**Background**

Each ion implanter has two cryopumps, and its high-vacuum valve may open only when they are cold. Implanter builders and service teams need a plug-in temperature monitor card for the control rack, for new machines and as a spare. A technician swaps the whole card during a service stop. About 200 are needed a year.

**Goals**

- Read one silicon diode sensor per pump at 10 µA ±1%. It gives 0.52 V at 300 K, 1.21 V at 20 K and 1.42 V at 10 K.
- Show at the front whether each pump is warm, cool, cold or has a sensor fault, and whether the internal supplies are up. Let 2 mm probes reach both signals and 0 V there.
- Switch the rack's 24 V relays for "ready" and "regenerate" at temperatures settable from 10 to 300 K, to 2 K.
- Never signal either with a broken or shorted sensor or a lost supply.
- Be secured and freed with a screwdriver pushed with 20 N at most, with no loose parts.

**Constraints**

- Slot: 3U, 20.32 mm pitch; board 100 x 160 x 1.6 mm; panel 128.4 x 20 x 2.5 mm. Guides need 2.5 mm clear along both long board edges, from 10 mm behind the front edge.
- Rails: 2.5 mm web, unthreaded 4 x 6.5 mm slots, 122.4 mm apart.
- Backplane: DIN 41612 type C socket, 64 contacts in rows a and c, up to 60 N to mate or part. Coding teeth stand in positions 1, 5 and 6 of twelve. Every other slot has a tooth in at least one other position, and the card must not mate there.
- The rack door leaves 16 mm in front of the panel.
- Supply +24 V and -24 V, 4 W at most; rack air at 10 to 45 °C.
- Parts and labour within 400 euros a card; special tooling within 1,500 euros in all.
- The maker is a small electronics workshop. It has no mould-making and assembles by hand.

# The design

**What the slot and the pumps demand**

The worst mechanical load is 60 N on whatever the technician pulls, since the socket may hold the card that hard. The worst electrical case is a false "ready", which could open the valve onto a warm pump. The rack fixes board, panel and connector. The space between them, the locks and the grip are open.

**Getting lights and probe points to the front**

1. *Lamps and test sockets are soldered to the board's front edge.* Ten right-angle lamps and three test sockets stand in one row, in three groups at 5.08 mm pitch, and look through the panel. Panel-mounted parts, wired one by one, would need 23 wires (10 x 2 + 3) and 46 hand-made joints a card, all of it labour within the 400 euros. Each pump has red, yellow, green and red lamps and a socket; two green lamps show the rails, beside the 0 V socket.

2. *The windows are 4.2 mm for 3.6 mm lenses.* That leaves 0.3 mm all round for soldering error and a web of 0.88 mm between windows.

**Joining panel to board across a 2.5 mm gap**

3. *A frame fills the gap.* Its window, 82.9 x 8.6 mm, passes the whole row of lamps. Two lugs screw to the board, and two blocks take the panel's fixings, 100 mm apart.

4. *The frame is sintered in PA12.* A mould at, say, 5,000 euros would break the tooling limit and add 25 euros to each of the first year's cards. Sintering needs no tool and forms the nut grooves and counterbores directly.

5. *The handle screw does not clamp nylon.* Nylon creeps, so a brass spacer 5 mm long runs through the frame from panel to screw head. The 5 mm head still overlaps the frame's 4.2 mm hole and pulls the frame along: 60 N / 5.8 mm² is about 10 MPa.

**A grip within 16 mm of the door**

6. *The handle is a hooked section, 13.5 mm deep and as wide as the panel.* It is sawn from extruded 6063-T6 strip bought by the length, which costs no tool if a stock strip has this section. The model names none yet, and a die would count against the 1,500 euros. A square nut slides into its T-slot, and a 3 mm pin beside the nut keeps it square. With 60 N at the lip's tip, the foot levers on its far edge: 60 x 11 / 3.4 = 194 N in the M2.5 screw, or 57 MPa on 3.4 mm².

7. *The lip ends 3.6 mm short of the nearer lock's axis*, so a driver shank of up to 7.2 mm passes it.

**Locking to rails without threads**

8. *Two sprung quarter-turn studs hold the panel.* Ordinary screws have no thread to enter. A rigid quarter-turn would rattle on a thin web and jam on a thick one. The spring takes up the difference: the pin bears on the rail and stays in its detent for any web between 2.25 and 3.0 mm.

9. *The cross pin does three jobs.* It is 1.5 x 6 mm. It passes the 6.5 mm rail slot lengthwise, overlaps the 4 mm width by 1 mm at each end when turned, and cannot pass the panel's 5.5 mm oblong, so the lock is captive.

10. *Stroke and force.* The pin must rise 0.75 mm to leave its V groove; the stroke is 1.1 mm. The spring has 0.6 mm wire, a 4.1 mm mean diameter and three active coils, so about 5.5 N/mm. Compressed 1.6, 1.85 and 2.7 mm, it gives about 9 N open, 10 N locked and 15 N pushed.

**Measuring with 10 µA and failing safe**

11. *Precision resistors set the current.* 1.0 V across 100 kΩ is 10 µA. The four wirewound resistors are 0.1% types.

12. *Each setpoint has a 25-turn trimmer.* The doubled sensor signal is 2.84 V at 10 K, so thresholds run from 0 to 3 V, or 0.12 V a turn. Between 300 and 20 K the signal moves 4.9 mV/K on average, which makes a turn 24 K and 2 K a twelfth of a turn. On a 270° trimmer, 2 K would be under 1°.

13. *Faults override the setpoints.* An open or shorted sensor, or a lost rail, blocks ready and regenerate. A third output holds an alarm relay in while all is well, so a missing card releases that relay too. Short delays cover the moment when a lead breaks or heals. With +15 V missing and -15 V on, two transistors in this logic would see about 0.25 V more reverse base voltage than their rating. Each has a signal diode across base and emitter, which holds that voltage to about 0.7 V.

14. *Linear regulators make ±15 V.* A switching supply would waste less but put ripple beside a 10 µA measurement. Allowing 1 W in the positive regulator, its 25 K/W sink rises 25 K, to 70 °C in 45 °C air. Pads and shouldered bushes insulate both tabs, so sinks and screws carry no voltage. Each 24 V input has a 250 mA fuse, since a shorted part could start a fire, and the brief promises neither a fuse nor a current limit in the rack's supply. The card's 4 W are 167 mA at 24 V, even if one input carries them all.

**Fitting the pitch and refusing the wrong slot**

15. *A bought coding comb stands on the plug's ears*, held by the plug's own screws. Teeth 1, 5 and 6 are snapped off. The others reach 2.6 mm beyond the contact tips, so in a wrong slot teeth meet first. The comb is the highest part on the board, 18.5 mm from the panel's long edge on the solder side.

**Making 200 a year**

- Board: FR4, two copper layers, drilled and plated. Standard footprints.
- Panel: 5052-H32, laser-cut blank, milled and countersunk, anodised. The ends of its back stay bare to earth it on the rails.
- Frame: PA12, sintered lying on its flange, tumbled and dyed.
- Handle: sawn, tumbled, anodised. One constant section.
- Sleeves: acetal, turned, then milled for spigot and detents.
- Studs: 42CrMo4, turned, slotted, cross-drilled, hardened and nickel-plated.
- Springs: coiled from stainless wire. Pads and labels: cut from sheet.
- Bought: plug, comb, lamps, sockets, sinks, electronic parts, insert, spacer, pins and screws.

**Assembly**

1. Screw sinks, pads, regulators and bushes to the board.
2. Insert the other parts, lamps, sockets and plug; solder and wash.
3. Snap the code out of the comb and screw it down with the plug.
4. Melt the insert into the frame and screw on the panel.
5. Fit the handle's pin, the handle, its nut, spacer and screw.
6. Press in the sleeves; add springs, studs and cross pins.
7. Slide this front over the lamps and screw its lugs to the board.
8. Test, set the trimmers and label.

**Check against the brief**

- Sensor current, 10 µA ±1%: to be tested; the 1.0 V reference counts as much as the resistors.
- Pump states, supplies and probe points at the front: to be tested with the fault logic; the ten lamps and three sockets are in place.
- Setpoints, 10 to 300 K to 2 K: missed at drop-out above 20 K; the setting itself is to be tested. The comparators need about 30 mV of feedback against chatter, so a relay drops out some 6 K from where it pulled in (30 / 4.9, the average above 20 K), and 8.6 K near 50 K (30 / 3.5). Before release the feedback must come down to well under 7 mV (2 x 3.5, the doubled signal's slope near 50 K, where it is flattest), as the setting's own error shares the 2 K. A slower signal filter must then stop the chatter, and the delays that cover a breaking or healing lead must outlast it; both have to be worked out. The model doesn't yet have these changes to feedback, filter and delays.
- No false ready or regenerate: to be tested. A broken lead whose signal settles within a few kelvin of a threshold is the hard case. A blown fuse needs its own test: it must not pull in a relay by current through the relay's coil.
- Screwdriver push, 20 N: met by calculation, 15 N. No loose parts: met, the cross pins hold the studs captive.
- Board and panel sizes: met, 100 x 160 x 1.6 mm and 128.4 x 20 x 2.5 mm. Pitch: met; the parts on the board lie between 0 and 18.5 mm, and panel and handle end at 20 mm of 20.32.
- Guide edges: met at the front, where the panel screw ends 7 mm behind the board's front edge. Farther back, the plug's 6 mm washers are drawn 2.55 mm from the long edges, and play at their screws can use up the 0.05 mm to spare; they must come down to 5.5 mm.
- Rails: to be tested. The stud centres are 122.4 mm apart, but each sleeve's 3.88 mm spigot has only 0.06 mm free on either side in the 4 mm slot, which leaves little for error in the rails' spacing. Behind the panel the spigot must become slimmer, by an amount to be worked out from the rails' tolerance.
- Socket and coding: met; 64 contacts in rows a and c, and the comb lacks only teeth 1, 5 and 6.
- 60 N pull: to be tested on the frame's lugs.
- Door, 16 mm: met, 13.5 mm.
- Supply power, 4 W: to be tested; estimate 3 W.
- 10 to 45 °C: to be tested.
- 400 euros a card and 1,500 euros of tooling: not costed; parts, labour and any die for the handle must be priced before release. The sintered frame, sawn handle, turned lock parts and catalogue hardware serve both.

Trade-offs I accept, and points still open:

- The relay coils must share the card's +24 V. Whether the rack's do is still to be asked of the buyer.
- A board test on +24 V alone proves neither the negative regulator nor the fault logic. Both need a test on ±24 V.
- A hard pull on a locked card moves the panel 0.85 mm off the rail before the studs stop it.
- The panel screw still clamps through 1 mm of nylon in front of its insert. Creep can slacken it, so this stays open: the insert must be lengthened from 4 to 5 mm, to reach the panel.

design.py (build123d, millimetres) builds the pieces and their assembly, and ends with product, the parts list, where each made piece names the folder of its shop programs. Its other words: bodies: what moves as one, the first standing still; joins: how the copies of a body hold; joints: a tree, each at 0 in the pose drawn; after: joints that move first; holds_by: the pair that keeps a setting, or hand, or load; stops: copies that meet at the end of a range; springs: their two ends; order: each copy with the way it comes from, and how far; show: about six seconds of the product at work; stands: false if it is held, hung or bolted down; mounted: what a wall, door or bench holds; part_of: the larger machine; yearly: how many are made in a year; spec: the ratings, loads, sizes and flows of such a product; turn: leaves its place by turning.

FILE: design.py
"""Two-channel cryopump temperature monitor on a 3U, 4 HP Eurocard."""
from math import radians, sqrt, tan

from build123d import *


GRID = 2.54
M25, M25_HOLE, M25_AF, M25_NUT_H = 2.5, 2.8, 5, 2
M3, M3_HOLE, M3_AF, M3_NUT_H = 3, 3.2, 5.5, 2.4
PITCH = {M25: 0.45, M3: 0.5}
# Screws: thread, length, head diameter, head height
LUG_SCREW, SINK_SCREW = (M25, 8, 5, 1.5), (M3, 10, 5.6, 1.8)
PLUG_SCREW, HANDLE_SCREW = (M25, 16, 4.5, 1.8), (M25, 12, 5, 1.5)
WASHER_T, THIN_NUT_H, LEAD_D, TAIL = 0.5, 1.6, 0.5, 2.8

# Board, IEC 60297-3; x runs back from its front edge
BOARD_L, BOARD_W, BOARD_T, BOARD_Z = 160, 100, 1.6, 2.3
BOARD_TOP = BOARD_Z + BOARD_T
FIX_FRONT_X, FIX_BACK_X, FIX_Y = 3.6, 157.3, 44.45
FRONT_HOLES = [(FIX_FRONT_X, y) for y in (-FIX_Y, FIX_Y)]
BACK_HOLES = [(FIX_BACK_X, y) for y in (-FIX_Y, FIX_Y)]
LABEL_T, LABEL_SIDE, LABEL_R, LABEL_AT, DOT_D, DOT_AT = 0.1, 9.3, 1, (16.7, 23.7), 12.7, (118, -16.3)

# Front panel, IEC 60297-3, 3U x 4 HP
PANEL_L, PANEL_W, PANEL_T, PANEL_GAP = 128.4, 20, 2.5, 2.5
FACE_X = -PANEL_GAP - PANEL_T
LOCK_YS, LOCK_Z, OBLONG_L, OBLONG_W = (-61.2, 61.2), 7.5, 5.5, 3.8
TIE_Y, TIE_Z, COUNTERSINK_D, SUNK_HEAD_D, PANEL_SCREW_L = 50, 8.2, 5.5, 4.7, 12
NICK_YS, NICK_Z, NICK_L, NICK_W = (-59, -56.4, 56.4, 59), 2.8, 3.5, 0.5

# Lamps and test sockets, on a pitch of two grids
WINDOW_D, UNIT_W, UNIT_H, UNIT_AXIS = 4.2, 5, 8, 3.1
LAMP_BACK, LAMP_PIN_X, SOCKET_BACK, SOCKET_PIN_X, RIB_X = 6.3, 4.8, 8.3, 9.8, 2.5
GROUP_YS = [[(first - 2 * k) * GRID for k in range(count)] for first, count in ((13, 5), (1, 5), (-11, 3))]
LAMP_YS = [y for group in GROUP_YS for y in group[:-1]]
SOCKET_YS = [group[-1] for group in GROUP_YS]
LAMP_COLOURS = 2 * ["Red", "Yellow", "Green", "Red"] + 2 * ["Green"]
LENS_D, LENS_PROUD, LENS_SEAT = 3.6, 2.2, 3
CHEEK_T, HEEL_L, HEEL_H, POST_D, POST_H, SOCKET_TAIL_D = 0.7, 1.2, 2, 1.8, 4, 1

# Holder
HOLDER_L, HOLDER_Z0, HOLDER_Z1 = 106.6, 0.2, 14
LUG_L, LUG_W, LUG_H = 7.2, 6, 4.8
BLOCK_L, BLOCK_W, BLOCK_H = 2.5, 6.4, 7.2
TRAP_W, TRAP_DEPTH = 5.2, 1
HEAD_ROOM = 5.4
SPACER_D, SPACER_L = 4, PANEL_GAP + BLOCK_L
INSERT_D, INSERT_L = 3.5, 4

# Handle; its section lies about the screw, with x = 0 on the panel's face
HANDLE_REACH, HANDLE_W, HANDLE_FOOT, HANDLE_SLOPE = 13.5, 7.6, 3.2, 18
LIP_DROP, LIP_TIP, THROAT_X, THROAT_Y = 7.6, 1.5, -10, -2.2
SLOT_W, SLOT_DEPTH, NUT_SLOT_W, NUT_SLOT_H, SLOT_LIP = 3.2, 6.4, 5.3, 2, 1.6
GRIP_COUNT, GRIP_START, GRIP_PITCH, GRIP_R = 8, 1.7, 1.1, 0.22
KEY_D, KEY_L, KEY_Z = 3, 4, 12.4

# Quarter-turn lock; z runs into the rack from the panel's face
RAIL_WEB = 2.5  # the rack's rail, at its 4 x 6.5 slot
SLEEVE_D, SLEEVE_L, SPIGOT_L, SPIGOT_LEAD, SLIT_W = 6, 6.5, 5.5, 0.2, 1
SPIGOT_TIGHT = 0.08  # pressed into the panel
CUP_D, CUP_FLOOR, SLEEVE_BORE = 5, 0.8, 2.85  # spring cup
STUD_HEAD_D, STUD_TOP, STUD_HEAD_H, SHANK_D, STUD_TIP = 4.8, -8.8, 2.8, 2.7, 9
POINT_R, POINT_D, DRIVE_W, DRIVE_DEPTH, STUD_CHAMFER = 4, 1, 1, 1, 0.4
NECK_D, PUSH = 3.2, 1.1
PIN_D, PIN_L, PIN_Z = 1.5, 6, SPIGOT_L
SPRING_D, SPRING_WIRE, SPRING_FREE, SPRING_COILS = 4.7, 0.6, 6.8, 3
WAIST_L, WAIST_W, SLIT_DEPTH = OBLONG_L + SPIGOT_TIGHT, OBLONG_W + SPIGOT_TIGHT, SPIGOT_L - PANEL_T
DETENT_DEPTH, LOCKED_LIFT = PIN_D / sqrt(2), PANEL_T + RAIL_WEB + PIN_D / 2 - PIN_Z
POINT_L = sqrt(POINT_R ** 2 - (POINT_R - (SHANK_D - POINT_D) / 2) ** 2)
UNDER_HEAD = STUD_TOP + STUD_HEAD_H
NECK_END = -CUP_FLOOR - PUSH
SPRING_L = -CUP_FLOOR - UNDER_HEAD

# Plug, DIN 41612 (IEC 60603-2) type C, rows a and c; x runs from its fixing holes
PLUG_L, EAR_W, EAR_H, EAR_BACK = 94, 5, 6, 4.2
SHROUD_L, SHROUD_H, SHROUD_FRONT, SHROUD_BACK, SHROUD_WALL, SHROUD_DEPTH = 87, 10.6, -1.5, 10, 0.9, 6.5
CONTACT_W, CONTACT_TIP = 0.6, 8.7
CONTACT_YS = [(15.5 - k) * GRID for k in range(32)]
ROWS = {"a": (-GRID, SHROUD_H / 2 - GRID), "c": (-3 * GRID, SHROUD_H / 2 + GRID)}  # tail's x, tip's z

# Coding comb; it stands on the plug's ears, and its screws end flush in their nuts, just inside the 4 HP slot.
COMB_FRONT, COMB_BACK, COMB_UNDER, COMB_H, COMB_EAR_H, COMB_BAR_L = -4.3, 3, 4.7, 8.6, 6.2, 82.4
FOOT_FRONT, FOOT_W, FOOT_R = -2.3, 4.8, 2.2
TOOTH_COUNT, TOOTH_PITCH, TOOTH_W, TOOTH_L, TOOTH_LEAD, TOOTH_R, BREAK_D = 12, 6, 2.6, 8.3, 1.2, 0.9, 1.5
LEFT_OUT = (1, 5, 6)
CODE_YS = [((TOOTH_COUNT - 1) / 2 - k) * TOOTH_PITCH for k in range(TOOTH_COUNT)]
TOOTH_YS = [y for n, y in enumerate(CODE_YS, 1) if n not in LEFT_OUT]
TOOTH_TIP, BREAK_X = COMB_BACK + TOOTH_L, COMB_BACK + BREAK_D / 3

# Heat sinks with TO-220 regulators; x runs from the screw
SINKS_AT = [(106.5, -11.6), (115.2, -34.3)]
SINK_T, SINK_W, SINK_H, SINK_FRONT, TAB_HOLE = 1.2, 17, 12.7, -5.8, 3.8
FINGER_COUNT, FINGER_W, FINGER_PITCH, FINGER_ROOT = 4, 3.8, 5, 4
TWIST, TWIST_H = 40, 4
SINK_L = (FINGER_COUNT - 1) * FINGER_PITCH + FINGER_W
FINGER_XS = [SINK_FRONT + FINGER_W / 2 + k * FINGER_PITCH for k in range(FINGER_COUNT)]
PAD_L, PAD_W, PAD_T, PAD_FRONT = 18, 12, 0.3, -5.3  # the pad under the regulator
BUSH_BORE, BUSH_D, BUSH_L, SHOULDER_D, SHOULDER_T = 3.1, 3.6, 2.5, 6, 1
TAB_L, TAB_W, TAB_T, TAB_FRONT, CASE_L, CASE_H = 15, 10.2, 1.3, -2.8, 8.7, 4.5
REGULATOR_PINS = [(18.8, -GRID), (18.8 + GRID, 0), (18.8, GRID)]
TAB_Z = BOARD_TOP + SINK_T + PAD_T
BUSH_TOP = TAB_Z + TAB_T + SHOULDER_T
LEG_T, LEG_NARROW, LEG_WIDE, LEG_LEVEL, LEG_KNEE = 0.5, 0.8, 1.3, 2.5, 1  # the regulator's legs

# Axial parts: body diameter, length, height of the axis, lead diameter, lead span
AXIALS = {
    "Suppressor": (5, 9.2, 7, 1, 8 * GRID),
    "Fuse": (2.5, 7.1, 1.4, 0.6, 5 * GRID),
    "Tantalum capacitor": (4.5, 11.5, 2.4, 0.7, 7 * GRID),
    "Wirewound resistor": (6, 12.7, 3.1, 0.7, 7 * GRID),
    "Clamp diode": (2.5, 7, 1.4, LEAD_D, 5 * GRID),
    "Signal diode": (1.8, 4, 1.1, LEAD_D, 5 * GRID),
    "Zener diode": (1.8, 4, 1.1, LEAD_D, 5 * GRID),
}
# Metal cans, TO-39 and TO-18: cap diameter, height, lead circle's radius
CANS, CAN_LIFT = {"Driver transistor": (8.2, 6.4, GRID), "Small transistor": (4.7, 5.2, GRID / 2)}, 2.3
TRIMMER_SIZE, WORM_AT, WORM = (4.8, 9.5, 10), (1.1, 3.3), (1.5, 6, 2.2, 1.3)
BEAD_D, BEAD_H = 3.1, 2.6

# Places of the parts that are inserted by hand; channel A's part and channel B's follow each other
FAULT_A, FAULT_B, LOGIC_A, LOGIC_B, CANS_A, CANS_B = 36.3, -31.1, 27.3, -28.7, 40, -41.3  # y of the rows
PLACES = {
    "Plug": [(FIX_BACK_X, 0)],
    "Regulator": SINKS_AT,
    "Indicator": [(0, y) for y in LAMP_YS],
    "Test socket": [(0, y) for y in SOCKET_YS],
    "Suppressor": [(144.3, -10.1), (144.3, -33.7)],
    "Fuse": [(141.5, 11.9), (145.5, 11.9)],
    "Tantalum capacitor": [(132.4, -9.8), (138, -9.8)],
    "Wirewound resistor": [(x, y) for x in (128.6, 134.8) for y in (32.9, 11.9)],
    "Clamp diode": [(45.4, LOGIC_A), (32, -29.4), (48.6, LOGIC_A), (47.9, LOGIC_B)],
    "Signal diode": [(13, FAULT_A), (23.8, FAULT_B), (22.6, FAULT_A), (27.6, FAULT_B), (29.5, LOGIC_A), (40.3, LOGIC_B),
                     (37.2, LOGIC_A), (44.1, LOGIC_B), (39.7, LOGIC_A), (51.7, LOGIC_B), (52.4, LOGIC_A),
                     (59.3, LOGIC_B), (67.7, LOGIC_A), (70.7, LOGIC_B), (71.5, LOGIC_A), (74.5, LOGIC_B),
                     (104, FAULT_A), (104, 8.1)],
    "Zener diode": [(115.4, 24), (118, 24)],
    "Driver transistor": [(32.1, CANS_A), (34, CANS_B), (50.5, CANS_A), (51.7, CANS_B)],
    "Small transistor": [(98.9, CANS_A), (98.9, 8.1), (41.6, CANS_A), (42.8, CANS_B), (59.4, CANS_A), (60.6, CANS_B),
                         (68.3, CANS_A), (69.5, CANS_B)],
    "Trimmer": [(69.6, -14.8), (83.5, -29.9), (75.9, -14.8), (83.5, -39.6)],
}
# Their holes in the board: diameter, and each pin from the part's place
PINS = {
    "Plug": (1, [(x, y) for x, _ in ROWS.values() for y in CONTACT_YS]),
    "Regulator": (1.2, REGULATOR_PINS),
    "Indicator": (0.8, [(LAMP_PIN_X, GRID / 2), (LAMP_PIN_X, -GRID / 2)]),
    "Test socket": (SOCKET_TAIL_D + 0.2, [(SOCKET_PIN_X, GRID / 2)]),
    "Trimmer": (0.8, [(0, GRID), (0, 0), (0, -GRID)]),
    **{name: (0.8, [(0, GRID), (-GRID, 0), (0, -GRID)]) for name in CANS},
    **{name: (lead + 0.3, [(0, span / 2), (0, -span / 2)]) for name, (*_, lead, span) in AXIALS.items()},
}
LEAD_HOLES = {name: [(x + dx, y + dy) for x, y in PLACES[name] for dx, dy in PINS[name][1]] for name in PLACES}
WORMS_AT = [(x + WORM_AT[0], y + WORM_AT[1], BOARD_TOP + TRIMMER_SIZE[2]) for x, y in PLACES["Trimmer"]]

UP = (Align.CENTER, Align.CENTER, Align.MIN)
DOWN = (Align.CENTER, Align.CENTER, Align.MAX)
BACK_UP = (Align.MIN, Align.CENTER, Align.MIN)


def make_board():
    with BuildPart() as board:
        with BuildSketch():
            Rectangle(BOARD_L, BOARD_W, align=(Align.MIN, Align.CENTER))
            lead_holes = [(places, PINS[name][0]) for name, places in LEAD_HOLES.items()]
            for places, d in [(FRONT_HOLES + BACK_HOLES, M25_HOLE), (SINKS_AT, M3_HOLE)] + lead_holes:
                with Locations(places):
                    Circle(d / 2, mode=Mode.SUBTRACT)
        extrude(amount=BOARD_T)
    return board.part


def make_front_panel():
    """The face lies on x = 0."""
    with BuildPart() as panel:
        with BuildSketch(Plane.YZ):
            Rectangle(PANEL_L, PANEL_W, align=(Align.CENTER, Align.MIN))
            with Locations([(y, BOARD_TOP + UNIT_AXIS) for y in LAMP_YS + SOCKET_YS]):
                Circle(WINDOW_D / 2, mode=Mode.SUBTRACT)
            with Locations([(y, LOCK_Z) for y in LOCK_YS]):
                SlotOverall(OBLONG_L, OBLONG_W, rotation=90, mode=Mode.SUBTRACT)
            with Locations((-TIE_Y, TIE_Z)):
                Circle(M25_HOLE / 2, mode=Mode.SUBTRACT)
            with Locations((-TIE_Y, KEY_Z)):
                Circle(KEY_D / 2, mode=Mode.SUBTRACT)
        extrude(amount=PANEL_T)
        with Locations(Plane((0, TIE_Y, TIE_Z), z_dir=(-1, 0, 0))):
            CounterSinkHole(M25_HOLE / 2, COUNTERSINK_D / 2, counter_sink_angle=90)
        # V nicks on the back, at both ends
        with BuildSketch(Plane.YZ.offset(PANEL_T)):
            with Locations([(y, NICK_Z) for y in NICK_YS]):
                SlotCenterToCenter(NICK_L, NICK_W, rotation=90)
        extrude(amount=-0.45 * NICK_W, taper=45, mode=Mode.SUBTRACT)
    return panel.part


def make_holder():
    """The origin lies on the board's front edge, level with its top."""
    height = HOLDER_Z1 - HOLDER_Z0
    with BuildPart() as holder:
        with BuildSketch(Plane.YZ):
            with Locations((0, HOLDER_Z0 + height / 2 - BOARD_TOP)):
                RectangleRounded(HOLDER_L, height, 1)
            with Locations((0, UNIT_H / 2)):
                Rectangle(2 * FIX_Y - LUG_W, UNIT_H + 0.6, mode=Mode.SUBTRACT)
        extrude(amount=-PANEL_GAP)
        with Locations([(0, y) for _, y in FRONT_HOLES]):
            Box(LUG_L, LUG_W, LUG_H, align=BACK_UP)
            with Locations((FIX_FRONT_X, 0, LUG_H)):
                Box(TRAP_W, LUG_W, TRAP_DEPTH, align=DOWN, mode=Mode.SUBTRACT)
        with GridLocations(0, HOLDER_L - BLOCK_W, 1, 2):
            Box(BLOCK_L, BLOCK_W, BLOCK_H, align=BACK_UP)
        with Locations(FRONT_HOLES):
            Hole(M25_HOLE / 2)
        with Locations(Plane((BLOCK_L, TIE_Y, TIE_Z - BOARD_TOP), z_dir=(1, 0, 0))):
            CounterBoreHole(M25_HOLE / 2, INSERT_D / 2, INSERT_L)
        with Locations(Plane((LUG_L, -TIE_Y, TIE_Z - BOARD_TOP), z_dir=(1, 0, 0))):
            CounterBoreHole(SPACER_D / 2 + 0.1, HEAD_ROOM / 2, LUG_L - BLOCK_L)
    return holder.part


def handle_section():
    nose_y = HANDLE_W / 2 - (HANDLE_REACH - HANDLE_FOOT) * tan(radians(HANDLE_SLOPE))
    with BuildSketch() as section:
        Polygon((0, HANDLE_W / 2), (-HANDLE_FOOT, HANDLE_W / 2), (-HANDLE_REACH, nose_y), (-HANDLE_REACH, -LIP_DROP),
                (LIP_TIP - HANDLE_REACH, -LIP_DROP), (THROAT_X, THROAT_Y), (-HANDLE_FOOT, -HANDLE_W / 2),
                (0, -HANDLE_W / 2), align=None)
        fillet(section.vertices(), 0.4)
        Rectangle(SLOT_DEPTH, SLOT_W, align=(Align.MAX, Align.CENTER), mode=Mode.SUBTRACT)
        with Locations((-SLOT_LIP, 0)):
            Rectangle(NUT_SLOT_H, NUT_SLOT_W, align=(Align.MAX, Align.CENTER), mode=Mode.SUBTRACT)
        with Locations(Location((-HANDLE_FOOT, HANDLE_W / 2), HANDLE_SLOPE)):
            with Locations([(-GRIP_START - k * GRIP_PITCH, 0) for k in range(GRIP_COUNT)]):
                Circle(GRIP_R, mode=Mode.SUBTRACT)
    return section.sketch


def make_handle():
    with BuildPart() as handle:
        extrude(handle_section(), amount=PANEL_W)
    return handle.part


def make_sleeve():
    with BuildPart() as sleeve:
        Cylinder(SLEEVE_D / 2, SLEEVE_L, align=DOWN)
        with BuildSketch():
            SlotOverall(WAIST_L, WAIST_W)
        extrude(amount=SPIGOT_L)
        chamfer(sleeve.edges().group_by(Axis.Z)[-1], SPIGOT_LEAD)
        Hole(SLEEVE_BORE / 2)
        with Locations((0, 0, -CUP_FLOOR)):
            Cylinder(CUP_D / 2, SLEEVE_L, align=DOWN, mode=Mode.SUBTRACT)
        with Locations((0, 0, SPIGOT_L)):
            Box(SLIT_W, SLEEVE_D, SLIT_DEPTH, align=DOWN, mode=Mode.SUBTRACT)
        # two V grooves are the cross pin's detents, open and locked
        for plane in (Plane.YZ, Plane.XZ):
            with BuildSketch(plane), Locations((0, SPIGOT_L)):
                RegularPolygon(DETENT_DEPTH, 4)
            extrude(amount=SLEEVE_D, both=True, mode=Mode.SUBTRACT)
    return sleeve.part


def make_stud():
    head_r = STUD_HEAD_D / 2
    with BuildPart() as stud:
        with BuildSketch(Plane.XZ):
            with BuildLine():
                outline = Polyline((POINT_D / 2, STUD_TIP), (0, STUD_TIP), (0, STUD_TOP),
                                   (head_r - STUD_CHAMFER, STUD_TOP), (head_r, STUD_TOP + STUD_CHAMFER),
                                   (head_r, UNDER_HEAD), (NECK_D / 2, UNDER_HEAD), (NECK_D / 2, NECK_END),
                                   (SHANK_D / 2, NECK_END), (SHANK_D / 2, STUD_TIP - POINT_L))
                TangentArc(outline @ 1, outline @ 0, tangent=outline % 1)
            make_face()
        revolve(axis=Axis.Z)
        with Locations((0, 0, STUD_TOP)):
            Box(STUD_HEAD_D, DRIVE_W, DRIVE_DEPTH, align=UP, mode=Mode.SUBTRACT)
        with Locations(Plane((0, 0, PIN_Z), z_dir=(1, 0, 0))):
            Hole(PIN_D / 2)
    return stud.part


def make_thermal_pad():
    with BuildPart() as pad:
        with Locations((PAD_FRONT, 0)):
            Box(PAD_L, PAD_W, PAD_T, align=BACK_UP)
        Hole(TAB_HOLE / 2)
    return pad.part


def make_inspection_label():
    with BuildPart() as label:
        with BuildSketch():
            RectangleRounded(LABEL_SIDE, LABEL_SIDE, LABEL_R)
        extrude(amount=LABEL_T)
    return label.part


def make_test_label():
    with BuildPart() as label:
        Cylinder(DOT_D / 2, LABEL_T, align=UP)
    return label.part


def make_ring(bore, outside, height, align=UP):
    with BuildPart() as ring:
        Cylinder(outside / 2, height, align=align)
        Hole(bore / 2)
    return ring.part


def make_spring():
    return make_ring(SPRING_D - 2 * SPRING_WIRE, SPRING_D, SPRING_L)


# Bought parts

def make_plug():
    with BuildPart() as plug:
        with Locations((SHROUD_FRONT, 0)):
            Box(EAR_BACK - SHROUD_FRONT, PLUG_L - 2 * EAR_W, SHROUD_H, align=BACK_UP)
        with Locations((-GRID, 0)), GridLocations(0, PLUG_L - EAR_W, 1, 2):
            Box(GRID + EAR_BACK, EAR_W, EAR_H, align=BACK_UP)
        with BuildSketch(Plane.YZ.offset(SHROUD_BACK)):
            with Locations((0, SHROUD_H / 2)):
                Rectangle(SHROUD_L, SHROUD_H)
        extrude(amount=-SHROUD_DEPTH - 0.4)
        with BuildSketch(Plane.YZ.offset(SHROUD_BACK)):
            with Locations((0, SHROUD_H / 2)):
                Rectangle(SHROUD_L - 2 * SHROUD_WALL, SHROUD_H - 2 * SHROUD_WALL)
        extrude(amount=-SHROUD_DEPTH, mode=Mode.SUBTRACT)
        with BuildSketch(Plane.YZ.offset(SHROUD_FRONT)):
            with Locations([(y, z) for y in CONTACT_YS for _, z in ROWS.values()]):
                Rectangle(CONTACT_W, CONTACT_W)
        extrude(amount=SHROUD_BACK, mode=Mode.SUBTRACT)
        with GridLocations(0, 2 * FIX_Y, 1, 2):
            Hole(M25_HOLE / 2)
    return plug.part


def make_coding_comb():
    with BuildPart() as comb:
        with BuildSketch(Plane.XY.offset(COMB_UNDER)) as plan:
            with Locations((COMB_FRONT, 0)):
                Rectangle(COMB_BACK - COMB_FRONT, PLUG_L, align=(Align.MIN, Align.CENTER))
            with Locations([(COMB_BACK, y) for y in CODE_YS]):
                Rectangle(BREAK_X - COMB_BACK, TOOTH_W, align=(Align.MIN, Align.CENTER))
            with Locations([(COMB_BACK, y) for y in TOOTH_YS]):
                Rectangle(TOOTH_L, TOOTH_W, align=(Align.MIN, Align.CENTER))
            fillet(plan.vertices().group_by(Axis.X)[-1], TOOTH_R)
        extrude(amount=COMB_H - COMB_UNDER)
        with BuildSketch(Plane.XZ), Locations((TOOTH_TIP, COMB_UNDER), (TOOTH_TIP, COMB_H)):
            RegularPolygon(TOOTH_LEAD, 4)
        extrude(amount=FIX_Y, both=True, mode=Mode.SUBTRACT)
        with Locations((COMB_FRONT, 0, COMB_EAR_H)), GridLocations(0, PLUG_L, 1, 2):
            Box(COMB_BACK - COMB_FRONT, PLUG_L - COMB_BAR_L, COMB_H, align=BACK_UP, mode=Mode.SUBTRACT)
        # a tooth snaps off at the hole in its root, and leaves a stub
        with Locations([(BREAK_X, y) for y in CODE_YS]):
            Hole(BREAK_D / 2)
        with BuildSketch() as feet:
            with Locations((FOOT_FRONT, 0)), GridLocations(0, PLUG_L - FOOT_W, 1, 2):
                Rectangle(COMB_BACK - FOOT_FRONT, FOOT_W, align=(Align.MIN, Align.CENTER))
            fillet(feet.vertices().filter_by_position(Axis.Y, -FIX_Y, FIX_Y).group_by(Axis.X)[0], FOOT_R)
        extrude(amount=COMB_UNDER)
        with GridLocations(0, 2 * FIX_Y, 1, 2):
            Hole(M25_HOLE / 2)
    return comb.part


def sink_finger():
    """One finger, twisted about its middle above the root."""
    with BuildPart() as finger:
        for share, turn in ((0, 0), (0.25, 0.15), (0.5, 0.5), (0.75, 0.85), (1, 1)):
            with BuildSketch(Plane.XY.offset(share * TWIST_H)):
                Rectangle(FINGER_W, SINK_T, rotation=turn * TWIST)
        loft()
        extrude(finger.faces().sort_by(Axis.Z)[-1], amount=SINK_H - FINGER_ROOT - TWIST_H)
    return finger.part


def make_heat_sink():
    finger = sink_finger()
    with BuildPart() as sink:
        with BuildSketch(Plane.YZ.offset(SINK_FRONT)):
            with Locations((0, FINGER_ROOT)):
                RectangleRounded(SINK_W, 2 * FINGER_ROOT, 2 * SINK_T)
                RectangleRounded(SINK_W - 2 * SINK_T, 2 * (FINGER_ROOT - SINK_T), SINK_T, mode=Mode.SUBTRACT)
                Rectangle(SINK_W, FINGER_ROOT, align=(Align.CENTER, Align.MIN), mode=Mode.SUBTRACT)
        extrude(amount=SINK_L)
        with Locations([(x + FINGER_PITCH / 2, 0, FINGER_ROOT) for x in FINGER_XS[:-1]]):
            Cylinder((FINGER_PITCH - FINGER_W) / 2, SINK_W, rotation=(90, 0, 0), mode=Mode.SUBTRACT)
        with Locations([(x, (SINK_W - SINK_T) / 2, FINGER_ROOT) for x in FINGER_XS]):
            fingers = add(finger)
        mirror(fingers, Plane.XZ)
        Hole(TAB_HOLE / 2)
    return sink.part


def make_insulating_bush():
    """The shoulder lies on the tab, at z = 0."""
    with BuildPart() as bush:
        Cylinder(SHOULDER_D / 2, SHOULDER_T, align=UP)
        Cylinder(BUSH_D / 2, BUSH_L, align=DOWN)
        Hole(BUSH_BORE / 2)
    return bush.part


def bent_lead(profile, radius, *way):
    """A lead that rises through the board to the first (x, z) of its way."""
    foot = way[0][0]
    with BuildPart() as lead:
        with BuildLine(Plane.XZ):
            FilletPolyline((foot, -TAIL), *way, radius=radius)
        with BuildSketch(Plane((foot, 0, -TAIL))):
            add(profile)
        sweep()
    return lead.part


def make_contact(tail_x, tip_z):
    return bent_lead(Rectangle(CONTACT_W, CONTACT_W), 0.8, (tail_x, tip_z), (CONTACT_TIP, tip_z))


def unit_body(back):
    """The ribbed block that lamps and test sockets share; it butts on the panel."""
    with BuildPart() as body:
        with Locations((-PANEL_GAP, 0)):
            Box(PANEL_GAP + back, UNIT_W, UNIT_H, align=BACK_UP)
        with Locations((RIB_X, 0, UNIT_H)), GridLocations(0, 3, 1, 2):
            Box(back - RIB_X, 0.8, 0.8, align=BACK_UP)
        with Locations((back - 0.8, 0, 1)):
            Box(0.8, UNIT_W - 2 * CHEEK_T, UNIT_H - 2, align=BACK_UP, mode=Mode.SUBTRACT)
    return body.part


def make_indicator_housing():
    body = unit_body(LAMP_BACK)
    with BuildPart() as housing:
        add(body)
        with Locations(Plane((-PANEL_GAP, 0, UNIT_AXIS), z_dir=(-1, 0, 0))):
            Hole(LENS_D / 2, LENS_SEAT)
        with Locations((LAMP_PIN_X, 0)), GridLocations(0, GRID, 1, 2):
            Cylinder(LEAD_D / 2, TAIL, align=DOWN)
        with Locations((LAMP_BACK - POST_D / 4, 0)):
            Cylinder(POST_D / 2, POST_H, align=UP)  # parts the two leads
    return housing.part


def make_led():
    """z runs into the rack from the panel's face."""
    dome_r = 1.5
    with BuildPart() as led:
        Cylinder(LENS_D / 2, PANEL_T + LENS_SEAT, align=UP)
        Cone(dome_r, LENS_D / 2, LENS_PROUD, align=DOWN)
        fillet(led.edges().sort_by(Axis.Z)[0], dome_r)
    return led.part


def make_test_socket():
    body = unit_body(SOCKET_BACK)
    tail = bent_lead(Circle(SOCKET_TAIL_D / 2), SOCKET_TAIL_D, (SOCKET_PIN_X, UNIT_AXIS), (LAMP_BACK, UNIT_AXIS))
    mouth = Plane((FACE_X - LENS_PROUD, 0, UNIT_AXIS), z_dir=(-1, 0, 0))
    with BuildPart() as socket:
        add(body)
        with Locations(mouth):
            Cylinder(LENS_D / 2, LENS_PROUD + PANEL_T, align=DOWN)
            Hole(1, 10)  # takes a 2 mm probe
        with Locations((0, GRID / 2)):
            add(tail)
        with Locations((SOCKET_BACK, 0)), GridLocations(0, UNIT_W - CHEEK_T, 1, 2):
            Box(HEEL_L, CHEEK_T, HEEL_H, align=BACK_UP)
    return socket.part


def make_regulator_tab():
    with BuildPart() as tab:
        with Locations((TAB_FRONT, 0)):
            Box(TAB_L, TAB_W, TAB_T, align=BACK_UP)
        Hole(TAB_HOLE / 2)
    return tab.part


def make_regulator():
    with BuildPart() as case:
        with Locations((TAB_FRONT + TAB_L - CASE_L, 0, TAB_T)):
            Box(CASE_L, TAB_W, CASE_H - TAB_T, align=BACK_UP)
    return case.part


def make_regulator_lead(pin_x):
    """It leaves the case level, and slopes down to its hole."""
    root, height = TAB_FRONT + TAB_L, SINK_T + PAD_T + 2 * TAB_T
    wire = bent_lead(Rectangle(LEG_T, LEG_NARROW), 1, (pin_x, LEG_KNEE), (root + LEG_LEVEL, height), (root, height))
    with BuildPart() as lead:
        add(wire)
        with Locations((root, 0, height - LEG_T / 2)):
            Box(LEG_LEVEL - LEG_T, LEG_WIDE, LEG_T, align=BACK_UP)
    return lead.part


def make_axial(name):
    d, length, height, *_ = AXIALS[name]
    with BuildPart() as body:
        with Locations((0, 0, height)):
            Cylinder(d / 2, length, rotation=(90, 0, 0))
        fillet(body.edges().filter_by(GeomType.CIRCLE), 0.3)
    return body.part


def make_axial_lead(name):
    _, length, height, d, span = AXIALS[name]
    return bent_lead(Circle(d / 2), 1.6 * d, (span / 2, height), (length / 2, height))


def make_transistor(name):
    d, height, lead_r = CANS[name]
    with BuildPart() as can:
        with Locations(Location((0, 0, CAN_LIFT), (0, 0, 45))):
            Cylinder(d / 2, height, align=UP)
            fillet(can.edges().sort_by(Axis.Z)[-1], 0.5)
            Cylinder(d / 2 + 0.45, 0.4, align=UP)
            Box(d / 2 + 1.3, 0.8, 0.4, align=BACK_UP)  # the tab marks the emitter
        for x, y in PINS[name][1]:
            for z, spread in ((-TAIL, 1), (0.3, 1), (CAN_LIFT, lead_r / GRID)):
                with BuildSketch(Plane((x * spread, y * spread, z))):
                    Circle(LEAD_D / 2)
            loft(ruled=True)
    return can.part


def make_trimmer():
    with BuildPart() as trimmer:
        Box(*TRIMMER_SIZE, align=UP)
        with Locations(PINS["Trimmer"][1]):
            Cylinder(LEAD_D / 2, TAIL, align=DOWN)
        with Locations((*WORM_AT, TRIMMER_SIZE[2])):
            Hole(WORM[0] / 2 + 0.03, WORM[1])
    return trimmer.part


def make_bead():
    with BuildPart() as bead:
        Cylinder(BEAD_D / 2, BEAD_H, align=UP)
        fillet(bead.edges().sort_by(Axis.Z)[-1], 0.6)
        Hole(0.6)
    return bead.part


def make_slotted_screw(d, length, head_d, head_h):
    with BuildPart() as screw:
        Cylinder(head_d / 2, head_h, align=UP)
        fillet(screw.edges().sort_by(Axis.Z)[-1], head_h / 3)
        Cylinder(d / 2, length, align=DOWN)
        with Locations((0, 0, head_h)):
            Box(head_d, d / 4, head_h / 2, align=DOWN, mode=Mode.SUBTRACT)
    return screw.part


def make_panel_screw():
    with BuildPart() as screw:
        Cone(M25 / 2, COUNTERSINK_D / 2, (COUNTERSINK_D - M25) / 2, align=DOWN)
        Cylinder(SUNK_HEAD_D / 2, PANEL_T, align=DOWN, mode=Mode.INTERSECT)
        Cylinder(M25 / 2, PANEL_SCREW_L, align=DOWN)
        for plane in (Plane.XZ, Plane.YZ):
            with BuildSketch(plane):
                Polygon((-1.4, 0), (0, -1.6), (1.4, 0), align=None)
            extrude(amount=0.3, both=True, mode=Mode.SUBTRACT)
    return screw.part


def make_nut(d, across_flats, height, sides=6):
    """Two flats face along y."""
    with BuildPart() as nut:
        with BuildSketch():
            RegularPolygon(across_flats / 2, sides, major_radius=False, rotation=90 + 180 / sides)
        extrude(amount=height)
        Hole(d / 2)
    return nut.part


def make_pin(d, length, slotted=False):
    """A grooved pin or a slotted spring pin, as it sits in its drilled hole."""
    with BuildPart() as pin:
        Cylinder(d / 2, length, align=UP)
        chamfer(pin.edges().filter_by(GeomType.CIRCLE), d / 10)
        if slotted:
            Hole(0.3 * d)
            Box(d, d / 10, length, align=BACK_UP, mode=Mode.SUBTRACT)
    return pin.part


def on_board(places, z=BOARD_TOP):
    return [Location((x, y, z)) for x, y in places]


def under_board(places, drop=0):
    return [Location((x, y, BOARD_Z - drop), (180, 0, 0)) for x, y in places]


def in_panel(y, z, depth=0):
    """A place with its z into the rack."""
    return Location((FACE_X + depth, y, z), (0, 90, 0))


def lamp_ys(colour):
    return [y for y, own in zip(LAMP_YS, LAMP_COLOURS) if own == colour]


def lamps(colour):
    return placed(make_led(), [in_panel(y, BOARD_TOP + UNIT_AXIS) for y in lamp_ys(colour)])


def lamp_housings(colour):
    return placed(make_indicator_housing(), on_board((0, y) for y in lamp_ys(colour)))


def copies(name, count):
    return [f"{name}-{n}" for n in range(1, count + 1)]


def placed(piece, places):
    return [place * piece for place in places]


def inserted(make, name):
    return placed(make(name), on_board(PLACES[name]))


def both_leads(name):
    places = [place * Rot(Z=turn) for place in on_board(PLACES[name]) for turn in (90, -90)]
    return placed(make_axial_lead(name), places)

if __name__ == "__main__":
    contact_places = on_board((FIX_BACK_X, y) for y in CONTACT_YS)
    trap_places = [place * Rot(Z=90) for place in on_board(FRONT_HOLES, BOARD_TOP + LUG_H - TRAP_DEPTH)]
    cross_pin_places = [Location((FACE_X + PIN_Z, y, LOCK_Z - PIN_L / 2)) for y in LOCK_YS]
    bead_places = [place * Pos(Z=z) for place in on_board(LEAD_HOLES["Suppressor"]) for z in (0, BEAD_H)]
    negative_tab, positive_tab = on_board(SINKS_AT, TAB_Z)
    negative, positive = on_board(SINKS_AT)
    side_lead, middle_lead = (make_regulator_lead(x) for x, _ in REGULATOR_PINS[:2])
    small_washer, large_washer = make_ring(2.7, 6, WASHER_T), make_ring(M3_HOLE, 7, WASHER_T)
    small_nut, comb_z = make_nut(M25, M25_AF, M25_NUT_H), BOARD_TOP + EAR_H
    square_nut = make_nut(M25, M25_AF, THIN_NUT_H, sides=4)
    handle_seat = Location((BLOCK_L, -TIE_Y, TIE_Z), (0, 90, 0))
    assembly = Compound(children=[
        Location((0, 0, BOARD_Z)) * make_board(),  # Board-1
        Location((FACE_X, 0, 0)) * make_front_panel(),  # Front panel-1
        Location((0, 0, BOARD_TOP)) * make_holder(),  # Holder-1
        Location((FACE_X, -TIE_Y, 0)) * make_handle(),  # Handle-1
        handle_seat * make_slotted_screw(*HANDLE_SCREW),  # Handle screw-1
        handle_seat * make_ring(2.7, SPACER_D, SPACER_L, DOWN),  # Handle spacer-1
        Location((FACE_X - SLOT_LIP, -TIE_Y, TIE_Z), (0, -90, 0)) * square_nut,  # Handle nut-1
        Location((-PANEL_GAP, -TIE_Y, KEY_Z), (0, -90, 0)) * make_pin(KEY_D, KEY_L, slotted=True),  # Handle pin-1
        Location((FACE_X, TIE_Y, TIE_Z), (0, -90, 0)) * make_panel_screw(),  # Panel screw-1
        Location((BLOCK_L, TIE_Y, TIE_Z), (0, 90, 0)) * make_ring(M25, INSERT_D, INSERT_L, DOWN),  # Insert-1
        *placed(make_slotted_screw(*LUG_SCREW), under_board(FRONT_HOLES, WASHER_T)),  # Lug screw
        *placed(small_washer, under_board(FRONT_HOLES)),  # Lug washer
        *placed(small_nut, trap_places),  # Lug nut
        *placed(make_sleeve(), [in_panel(y, LOCK_Z) for y in LOCK_YS]),  # Sleeve
        *placed(make_stud(), [in_panel(y, LOCK_Z) for y in LOCK_YS]),  # Stud
        *placed(make_spring(), [in_panel(y, LOCK_Z, UNDER_HEAD) for y in LOCK_YS]),  # Spring
        *placed(make_pin(PIN_D, PIN_L), cross_pin_places),  # Cross pin
        *lamp_housings("Red"),  # Red indicator housing
        *lamp_housings("Yellow"),  # Yellow indicator housing
        *lamp_housings("Green"),  # Green indicator housing
        *lamps("Red"),  # Red LED
        *lamps("Yellow"),  # Yellow LED
        *lamps("Green"),  # Green LED
        *placed(make_test_socket(), on_board(PLACES["Test socket"])),  # Test socket
        Location((FIX_BACK_X, 0, BOARD_TOP)) * make_plug(),  # Plug-1
        *placed(make_contact(*ROWS["a"]), contact_places),  # Contact a
        *placed(make_contact(*ROWS["c"]), contact_places),  # Contact c
        Location((FIX_BACK_X, 0, comb_z)) * make_coding_comb(),  # Coding comb-1
        *placed(make_slotted_screw(*PLUG_SCREW), under_board(BACK_HOLES)),  # Plug screw
        *placed(small_washer, on_board(BACK_HOLES, comb_z + COMB_EAR_H)),  # Plug washer
        *placed(make_nut(M25, M25_AF, THIN_NUT_H), on_board(BACK_HOLES, comb_z + COMB_EAR_H + WASHER_T)),  # Plug nut
        *placed(make_heat_sink(), on_board(SINKS_AT)),  # Heat sink
        *placed(make_thermal_pad(), on_board(SINKS_AT, BOARD_TOP + SINK_T)),  # Thermal pad
        *placed(make_insulating_bush(), on_board(SINKS_AT, TAB_Z + TAB_T)),  # Insulating bush
        negative_tab * make_regulator(),  # Negative regulator-1
        negative_tab * make_regulator_tab(),  # Negative regulator tab-1
        *placed(side_lead, [negative * Pos(0, y) for y in (-GRID, GRID)]),  # Negative side lead
        negative * middle_lead,  # Negative middle lead-1
        positive_tab * make_regulator(),  # Positive regulator-1
        positive_tab * make_regulator_tab(),  # Positive regulator tab-1
        *placed(side_lead, [positive * Pos(0, y) for y in (-GRID, GRID)]),  # Positive side lead
        positive * middle_lead,  # Positive middle lead-1
        *placed(make_slotted_screw(*SINK_SCREW), under_board(SINKS_AT, WASHER_T)),  # Sink screw
        *placed(large_washer, under_board(SINKS_AT) + on_board(SINKS_AT, BUSH_TOP)),  # Sink washer
        *placed(large_washer, on_board(SINKS_AT, BUSH_TOP + WASHER_T)),  # Spring washer
        *placed(make_nut(M3, M3_AF, M3_NUT_H), on_board(SINKS_AT, BUSH_TOP + 2 * WASHER_T)),  # Sink nut
        *inserted(make_axial, "Suppressor"),  # Suppressor
        *both_leads("Suppressor"),  # Suppressor lead
        *inserted(make_axial, "Fuse"),  # Fuse
        *both_leads("Fuse"),  # Fuse lead
        *inserted(make_axial, "Tantalum capacitor"),  # Tantalum capacitor
        *both_leads("Tantalum capacitor"),  # Tantalum capacitor lead
        *inserted(make_axial, "Wirewound resistor"),  # Wirewound resistor
        *both_leads("Wirewound resistor"),  # Wirewound resistor lead
        *inserted(make_axial, "Clamp diode"),  # Clamp diode
        *both_leads("Clamp diode"),  # Clamp diode lead
        *inserted(make_axial, "Signal diode"),  # Signal diode
        *both_leads("Signal diode"),  # Signal diode lead
        *inserted(make_axial, "Zener diode"),  # Zener diode
        *both_leads("Zener diode"),  # Zener diode lead
        *inserted(make_transistor, "Driver transistor"),  # Driver transistor
        *inserted(make_transistor, "Small transistor"),  # Small transistor
        *placed(make_trimmer(), on_board(PLACES["Trimmer"])),  # Trimmer
        *placed(make_slotted_screw(*WORM), map(Location, WORMS_AT)),  # Trimmer worm
        *placed(make_bead(), bead_places),  # Bead
        Location((*LABEL_AT, BOARD_TOP)) * make_inspection_label(),  # Inspection label-1
        Location((*DOT_AT, BOARD_Z - LABEL_T)) * make_test_label(),  # Test label-1
    ])


def made(folder, material, finish):
    return {"folder": folder, "material": material, "finish": finish}


def bought(name, material, finish):
    return {"bought": name, "material": material, "finish": finish}


def threaded(male, d, start, end):
    return {"threads": [{"male": male, "d": d, "pitch": PITCH[d], "from": [0, 0, start], "to": [0, 0, end]}]}


def screw(name, d, length, *_):
    return bought(f"{name} M{d}x{length}", "steel", "zinc steel") | threaded(True, d, -d / 2, -length)


def put(names, way, travel=25):
    return {"put": names, "from": way, "travel": travel}


ABOVE, BELOW, FRONT, BEHIND = [0, 0, 1], [0, 0, -1], [-1, 0, 0], [1, 0, 0]
BEIGE, BLACK, RED = "#bdb8a0 plastic", "#262426 plastic", "#c4362f plastic"
PLUG = "DIN 41612 type C male connector, 64 right-angle contacts, 2 A"
INDICATOR = "right-angle PCB LED indicator, {}, 2 V 20 mA"
LENSES = {"Red": "#b01822 plastic", "Yellow": "#c8bc1e plastic", "Green": "#23905a plastic"}
REGULATORS = {"Negative": "LM320T-15 negative voltage regulator, TO-220, -15 V 1 A",
              "Positive": "LM340T-15 positive voltage regulator, TO-220, +15 V 1 A"}
TRIMMER = "cermet trimmer 10k, 3/8 inch square, 25 turns"
AXIAL_TYPES = {
    "Suppressor": ("surge suppressor diode 1.5KE30A", "epoxy", BLACK),
    "Fuse": ("axial subminiature fuse 250 mA 125 V", "epoxy", "#4d7f56 plastic"),
    "Tantalum capacitor": ("axial tantalum capacitor 2.2 uF 50 V", "brass", "nickel"),
    "Wirewound resistor": ("precision wirewound resistor 100k 0.1%", "epoxy", BLACK),
    "Clamp diode": ("germanium diode OA47, DO-7", "glass", "#7d7672 plastic"),
    "Signal diode": ("diode 1N4148, DO-35", "glass", "#b8482a plastic"),
    "Zener diode": ("zener diode BZX55C6V8, DO-35", "glass", "#9c2e22 plastic"),
}
LEDS = [f"{c} LED-{LAMP_COLOURS[:k + 1].count(c)}" for k, c in enumerate(LAMP_COLOURS)]
HOUSINGS = [led.replace("LED", "indicator housing") for led in LEDS]
CONTACTS = copies("Contact a", len(CONTACT_YS)) + copies("Contact c", len(CONTACT_YS))
REGULATOR_CASES = [f"{sign} {part}-1" for sign in REGULATORS for part in ("regulator", "regulator tab")]
REGULATOR_LEADS = [f"{sign} {lead}" for sign in REGULATORS for lead in ("side lead-1", "side lead-2", "middle lead-1")]
AXIAL_UNITS = [[f"{name}-{n}", f"{name} lead-{2 * n - 1}", f"{name} lead-{2 * n}"]
               for name in AXIALS for n in range(1, len(PLACES[name]) + 1)]
TRANSISTORS = [copy for name in CANS for copy in copies(name, len(PLACES[name]))]
SETPOINTS = {name: [f"Trimmer worm-{n}", f"Trimmer-{n}"]
             for n, name in enumerate(("cold A", "cold B", "warm A", "warm B"), 1)}
LOCKS = list(zip((1, 2), ("lower lock", "upper lock"), LOCK_YS))

product = {
    "name": "Cryopump temperature monitor card",
    "yearly": 200,
    "part_of": "ion implanter control rack",
    "stands": False,
    "mounted": ["Board-1"],  # its edges slide in the rack's guides; the plug and the locks hold it home
    "pieces": {
        "Board": made("board", "FR4", "#1c7a38 plastic"),
        "Front panel": made("front_panel", "aluminium 5052-H32", "anodised aluminium"),
        "Holder": made("holder", "PA12", BEIGE),
        "Handle": made("handle", "aluminium 6063-T6", "anodised aluminium"),
        "Sleeve": made("sleeve", "acetal (POM)", BEIGE),
        "Stud": made("stud", "alloy steel 42CrMo4", "nickel"),
        "Spring": made("spring", "stainless steel 304", "stainless steel"),
        "Thermal pad": made("thermal_pad", "silicone", "dark grey rubber"),
        "Inspection label": made("inspection_label", "PET", "white plastic"),
        "Test label": made("test_label", "PET", "#9be84a plastic"),
        "Plug": bought(PLUG, "PBT-GF30", "#c4c2b6 plastic"),
        # the contacts' tails are tinned and their tips gilt
        "Contact a": bought(PLUG, "brass", "tin"),
        "Contact c": bought(PLUG, "brass", "tin"),
        "Coding comb": bought("DIN 41612 coding comb for a type C male, 12 snap-off teeth", "PBT-GF30", RED),
        **{f"{c} indicator housing": bought(INDICATOR.format(c.lower()), "PA6", BEIGE) for c in LENSES},
        **{f"{c} LED": bought(INDICATOR.format(c.lower()), "epoxy", lens) for c, lens in LENSES.items()},
        "Test socket": bought("right-angle PCB test socket 2 mm", "PA6", BEIGE),  # with a brass contact
        **{f"{sign} regulator": bought(kind, "epoxy", BLACK) for sign, kind in REGULATORS.items()},
        **{f"{sign} {part}": bought(kind, "copper", "tin")
           for sign, kind in REGULATORS.items() for part in ("regulator tab", "side lead", "middle lead")},
        "Heat sink": bought("twisted-vane heat sink for TO-220, 25 K/W", "aluminium 1050-H14", "black anodised"),
        **{name: bought(*kind) for name, kind in AXIAL_TYPES.items()},
        **{f"{name} lead": bought(kind[0], "copper", "tin") for name, kind in AXIAL_TYPES.items()},
        "Driver transistor": bought("NPN Darlington transistor BSS51, TO-39", "steel", "nickel") | {"grams": 1},
        "Small transistor": bought("NPN transistor BC107, TO-18", "steel", "nickel") | {"grams": 0.3},
        "Trimmer": bought(TRIMMER, "PBT-GF30", "#dcb850 plastic"),
        "Trimmer worm": bought(TRIMMER, "brass", "brass"),
        "Bead": bought("ceramic spacer bead 3.1 x 2.6", "ceramic steatite", "white ceramic"),
        "Insulating bush": bought("shouldered insulating bush for TO-220 and M3", "PPS-GF40", BLACK),
        "Handle screw": screw("ISO1580 slotted pan head screw", *HANDLE_SCREW),
        "Handle nut": bought("DIN562 square nut M2.5", "steel", "zinc steel") | threaded(False, M25, 0, THIN_NUT_H),
        "Handle spacer": bought("round spacer for M2.5, 2.7 x 4 x 5", "brass", "nickel"),
        "Handle pin": bought(f"ISO8752 slotted spring pin {KEY_D}x{KEY_L}", "stainless steel 420", "stainless steel"),
        "Panel screw": screw("ISO7046 countersunk screw", M25, PANEL_SCREW_L),
        "Insert": {"bought": "INSERT M2.5x4"},
        "Lug screw": screw("ISO1580 slotted pan head screw", *LUG_SCREW),
        "Lug washer": {"bought": "DIN137 M2.5"},
        "Lug nut": {"bought": "ISO4032 M2.5"},
        "Plug screw": screw("ISO1207 slotted cheese head screw", *PLUG_SCREW),
        "Plug washer": {"bought": "DIN137 M2.5"},
        "Plug nut": bought("DIN439 thin nut M2.5", "steel", "zinc steel") | threaded(False, M25, 0, THIN_NUT_H),
        "Sink screw": screw("ISO1580 slotted pan head screw", *SINK_SCREW),
        "Sink washer": {"bought": "ISO7089 M3"},
        "Spring washer": {"bought": "DIN137 M3"},
        "Sink nut": {"bought": "ISO4032 M3"},
        "Cross pin": bought(f"DIN1475 centre-grooved pin {PIN_D}x{PIN_L}", "stainless steel 303", "stainless steel"),
    },
    "bodies": {"card": ["Board-1"], **{lock: [f"Stud-{n}", f"Cross pin-{n}"] for n, lock, _ in LOCKS},
               **{name: [worm] for name, (worm, _) in SETPOINTS.items()}},
    "joins": [
        *[[f"Sleeve-{n}", "Front panel-1", "press"] for n in (1, 2)],
        *[[f"Cross pin-{n}", f"Stud-{n}", "press"] for n in (1, 2)],
        ["Handle pin-1", "Front panel-1", "press"],
        ["Insert-1", "Holder-1", "press"],  # heat-set: its knurl melts into the hole's wall
        # lamps, sockets, transistors and trimmers are soldered by leads that are drawn as part of them
        *[[name, "Board-1", "solder"] for name in HOUSINGS + copies("Test socket", 3) + CONTACTS + REGULATOR_LEADS
          + TRANSISTORS + copies("Trimmer", 4) + [lead for _, *leads in AXIAL_UNITS for lead in leads]],
        ["Inspection label-1", "Board-1", "glue"],
        ["Test label-1", "Board-1", "glue"],
    ],
    "joints": [
        # a stud clicks into a detent at each quarter turn; at 90 degrees its pin lies across the slot in the rail
        *[{"name": lock, "type": "turn-slide", "on": "card", "moves": lock, "at": [FACE_X, y, LOCK_Z], "axis": BEHIND,
           "range": {"slide": [0, PUSH], "turn": [-180, 180]}, "after": {f"{lock}.slide": PUSH},
           "holds_by": [f"Cross pin-{n}", f"Sleeve-{n}"]} for n, lock, y in LOCKS],
        # a worm sets its trimmer over 25 turns, and a clutch slips beyond them
        *[{"name": name, "type": "hinge", "on": "card", "moves": name, "at": at, "axis": ABOVE, "holds_by": pair}
          for (name, pair), at in zip(SETPOINTS.items(), WORMS_AT)],
    ],
    "stops": [{"joint": f"{lock}.slide", "at": at, "between": [f"{piece}-{n}", f"Sleeve-{n}"]}
              for n, lock, _ in LOCKS for at, piece in ((0, "Cross pin"), (PUSH, "Stud"))],
    "springs": [{"copy": f"Spring-{n}", "from": [lock, [FACE_X + UNDER_HEAD, y, LOCK_Z]],
                 "to": ["card", [FACE_X - CUP_FLOOR, y, LOCK_Z]]} for n, lock, y in LOCKS],
    "order": [
        {"put": ["Board-1"]},
        put(copies("Heat sink", 2), ABOVE),
        put(copies("Thermal pad", 2), ABOVE),
        put(REGULATOR_CASES + REGULATOR_LEADS, ABOVE),
        put(copies("Insulating bush", 2), ABOVE),
        put(["Sink washer-1", "Sink washer-2"], BELOW),
        put(copies("Sink screw", 2), BELOW),
        put(["Sink washer-3", "Sink washer-4"], ABOVE),
        put(copies("Spring washer", 2), ABOVE),
        put(copies("Sink nut", 2), ABOVE),
        *[put([bead], ABOVE) for bead in copies("Bead", 8)],
        *[put(list(unit), ABOVE) for unit in (*AXIAL_UNITS, *SETPOINTS.values(), *zip(HOUSINGS, LEDS))],
        put(TRANSISTORS, ABOVE),
        put(copies("Test socket", 3), ABOVE),
        put(["Plug-1"] + CONTACTS, ABOVE),
        put(["Coding comb-1"], ABOVE),
        put(copies("Plug screw", 2), BELOW),
        put(copies("Plug washer", 2), ABOVE),
        put(copies("Plug nut", 2), ABOVE),
        {"group": "front", "steps": [
            {"put": ["Holder-1"]},
            put(["Insert-1"], BEHIND),
            put(["Front panel-1"], FRONT),
            put(["Panel screw-1", "Handle pin-1"], FRONT),
            put(["Handle-1"], FRONT),
            put(["Handle nut-1"], BELOW),
            put(["Handle spacer-1"], BEHIND),
            put(["Handle screw-1"], BEHIND),
            put(copies("Sleeve", 2), FRONT),
            put(copies("Spring", 2), FRONT),
            put(copies("Stud", 2), FRONT),
            put(copies("Cross pin", 2), ABOVE)]},
        put(["@front"], FRONT),
        put(copies("Lug nut", 2), ABOVE),
        put(copies("Lug washer", 2), BELOW),
        put(copies("Lug screw", 2), BELOW),
        put(["Inspection label-1"], ABOVE),
        put(["Test label-1"], BELOW),
    ],
    "show": [
        *[{"move": {f"{lock}.{way}": to}, "seconds": 0.6}
          for _, lock, _ in LOCKS for way, to in (("slide", PUSH), ("turn", 90), ("slide", LOCKED_LIFT))],
        {"light": True, "seconds": 1},
        {"move": {"cold A": 720, "warm A": -720}, "seconds": 1.5},
    ],
    "spec": {
        "volts": 24, "watts": 3, "range_c": [10, 45],  # the supply is +24 V and -24 V
        "mates": [["Plug-1", "DIN 41612 type C 64 male"], ["Front panel-1", "IEC 60297-3 panel 3U 4HP"],
                  ["Board-1", "IEC 60297-3 Eurocard 100 x 160"],
                  *[[name, f"quarter-turn subrack rail, web {RAIL_WEB}"] for name in copies("Stud", 2)],
                  *[[name, "2 mm probe socket"] for name in copies("Test socket", 3)]],
        "loads": [{"on": "Handle-1", "newtons": 60, "way": FRONT}],
    },
}
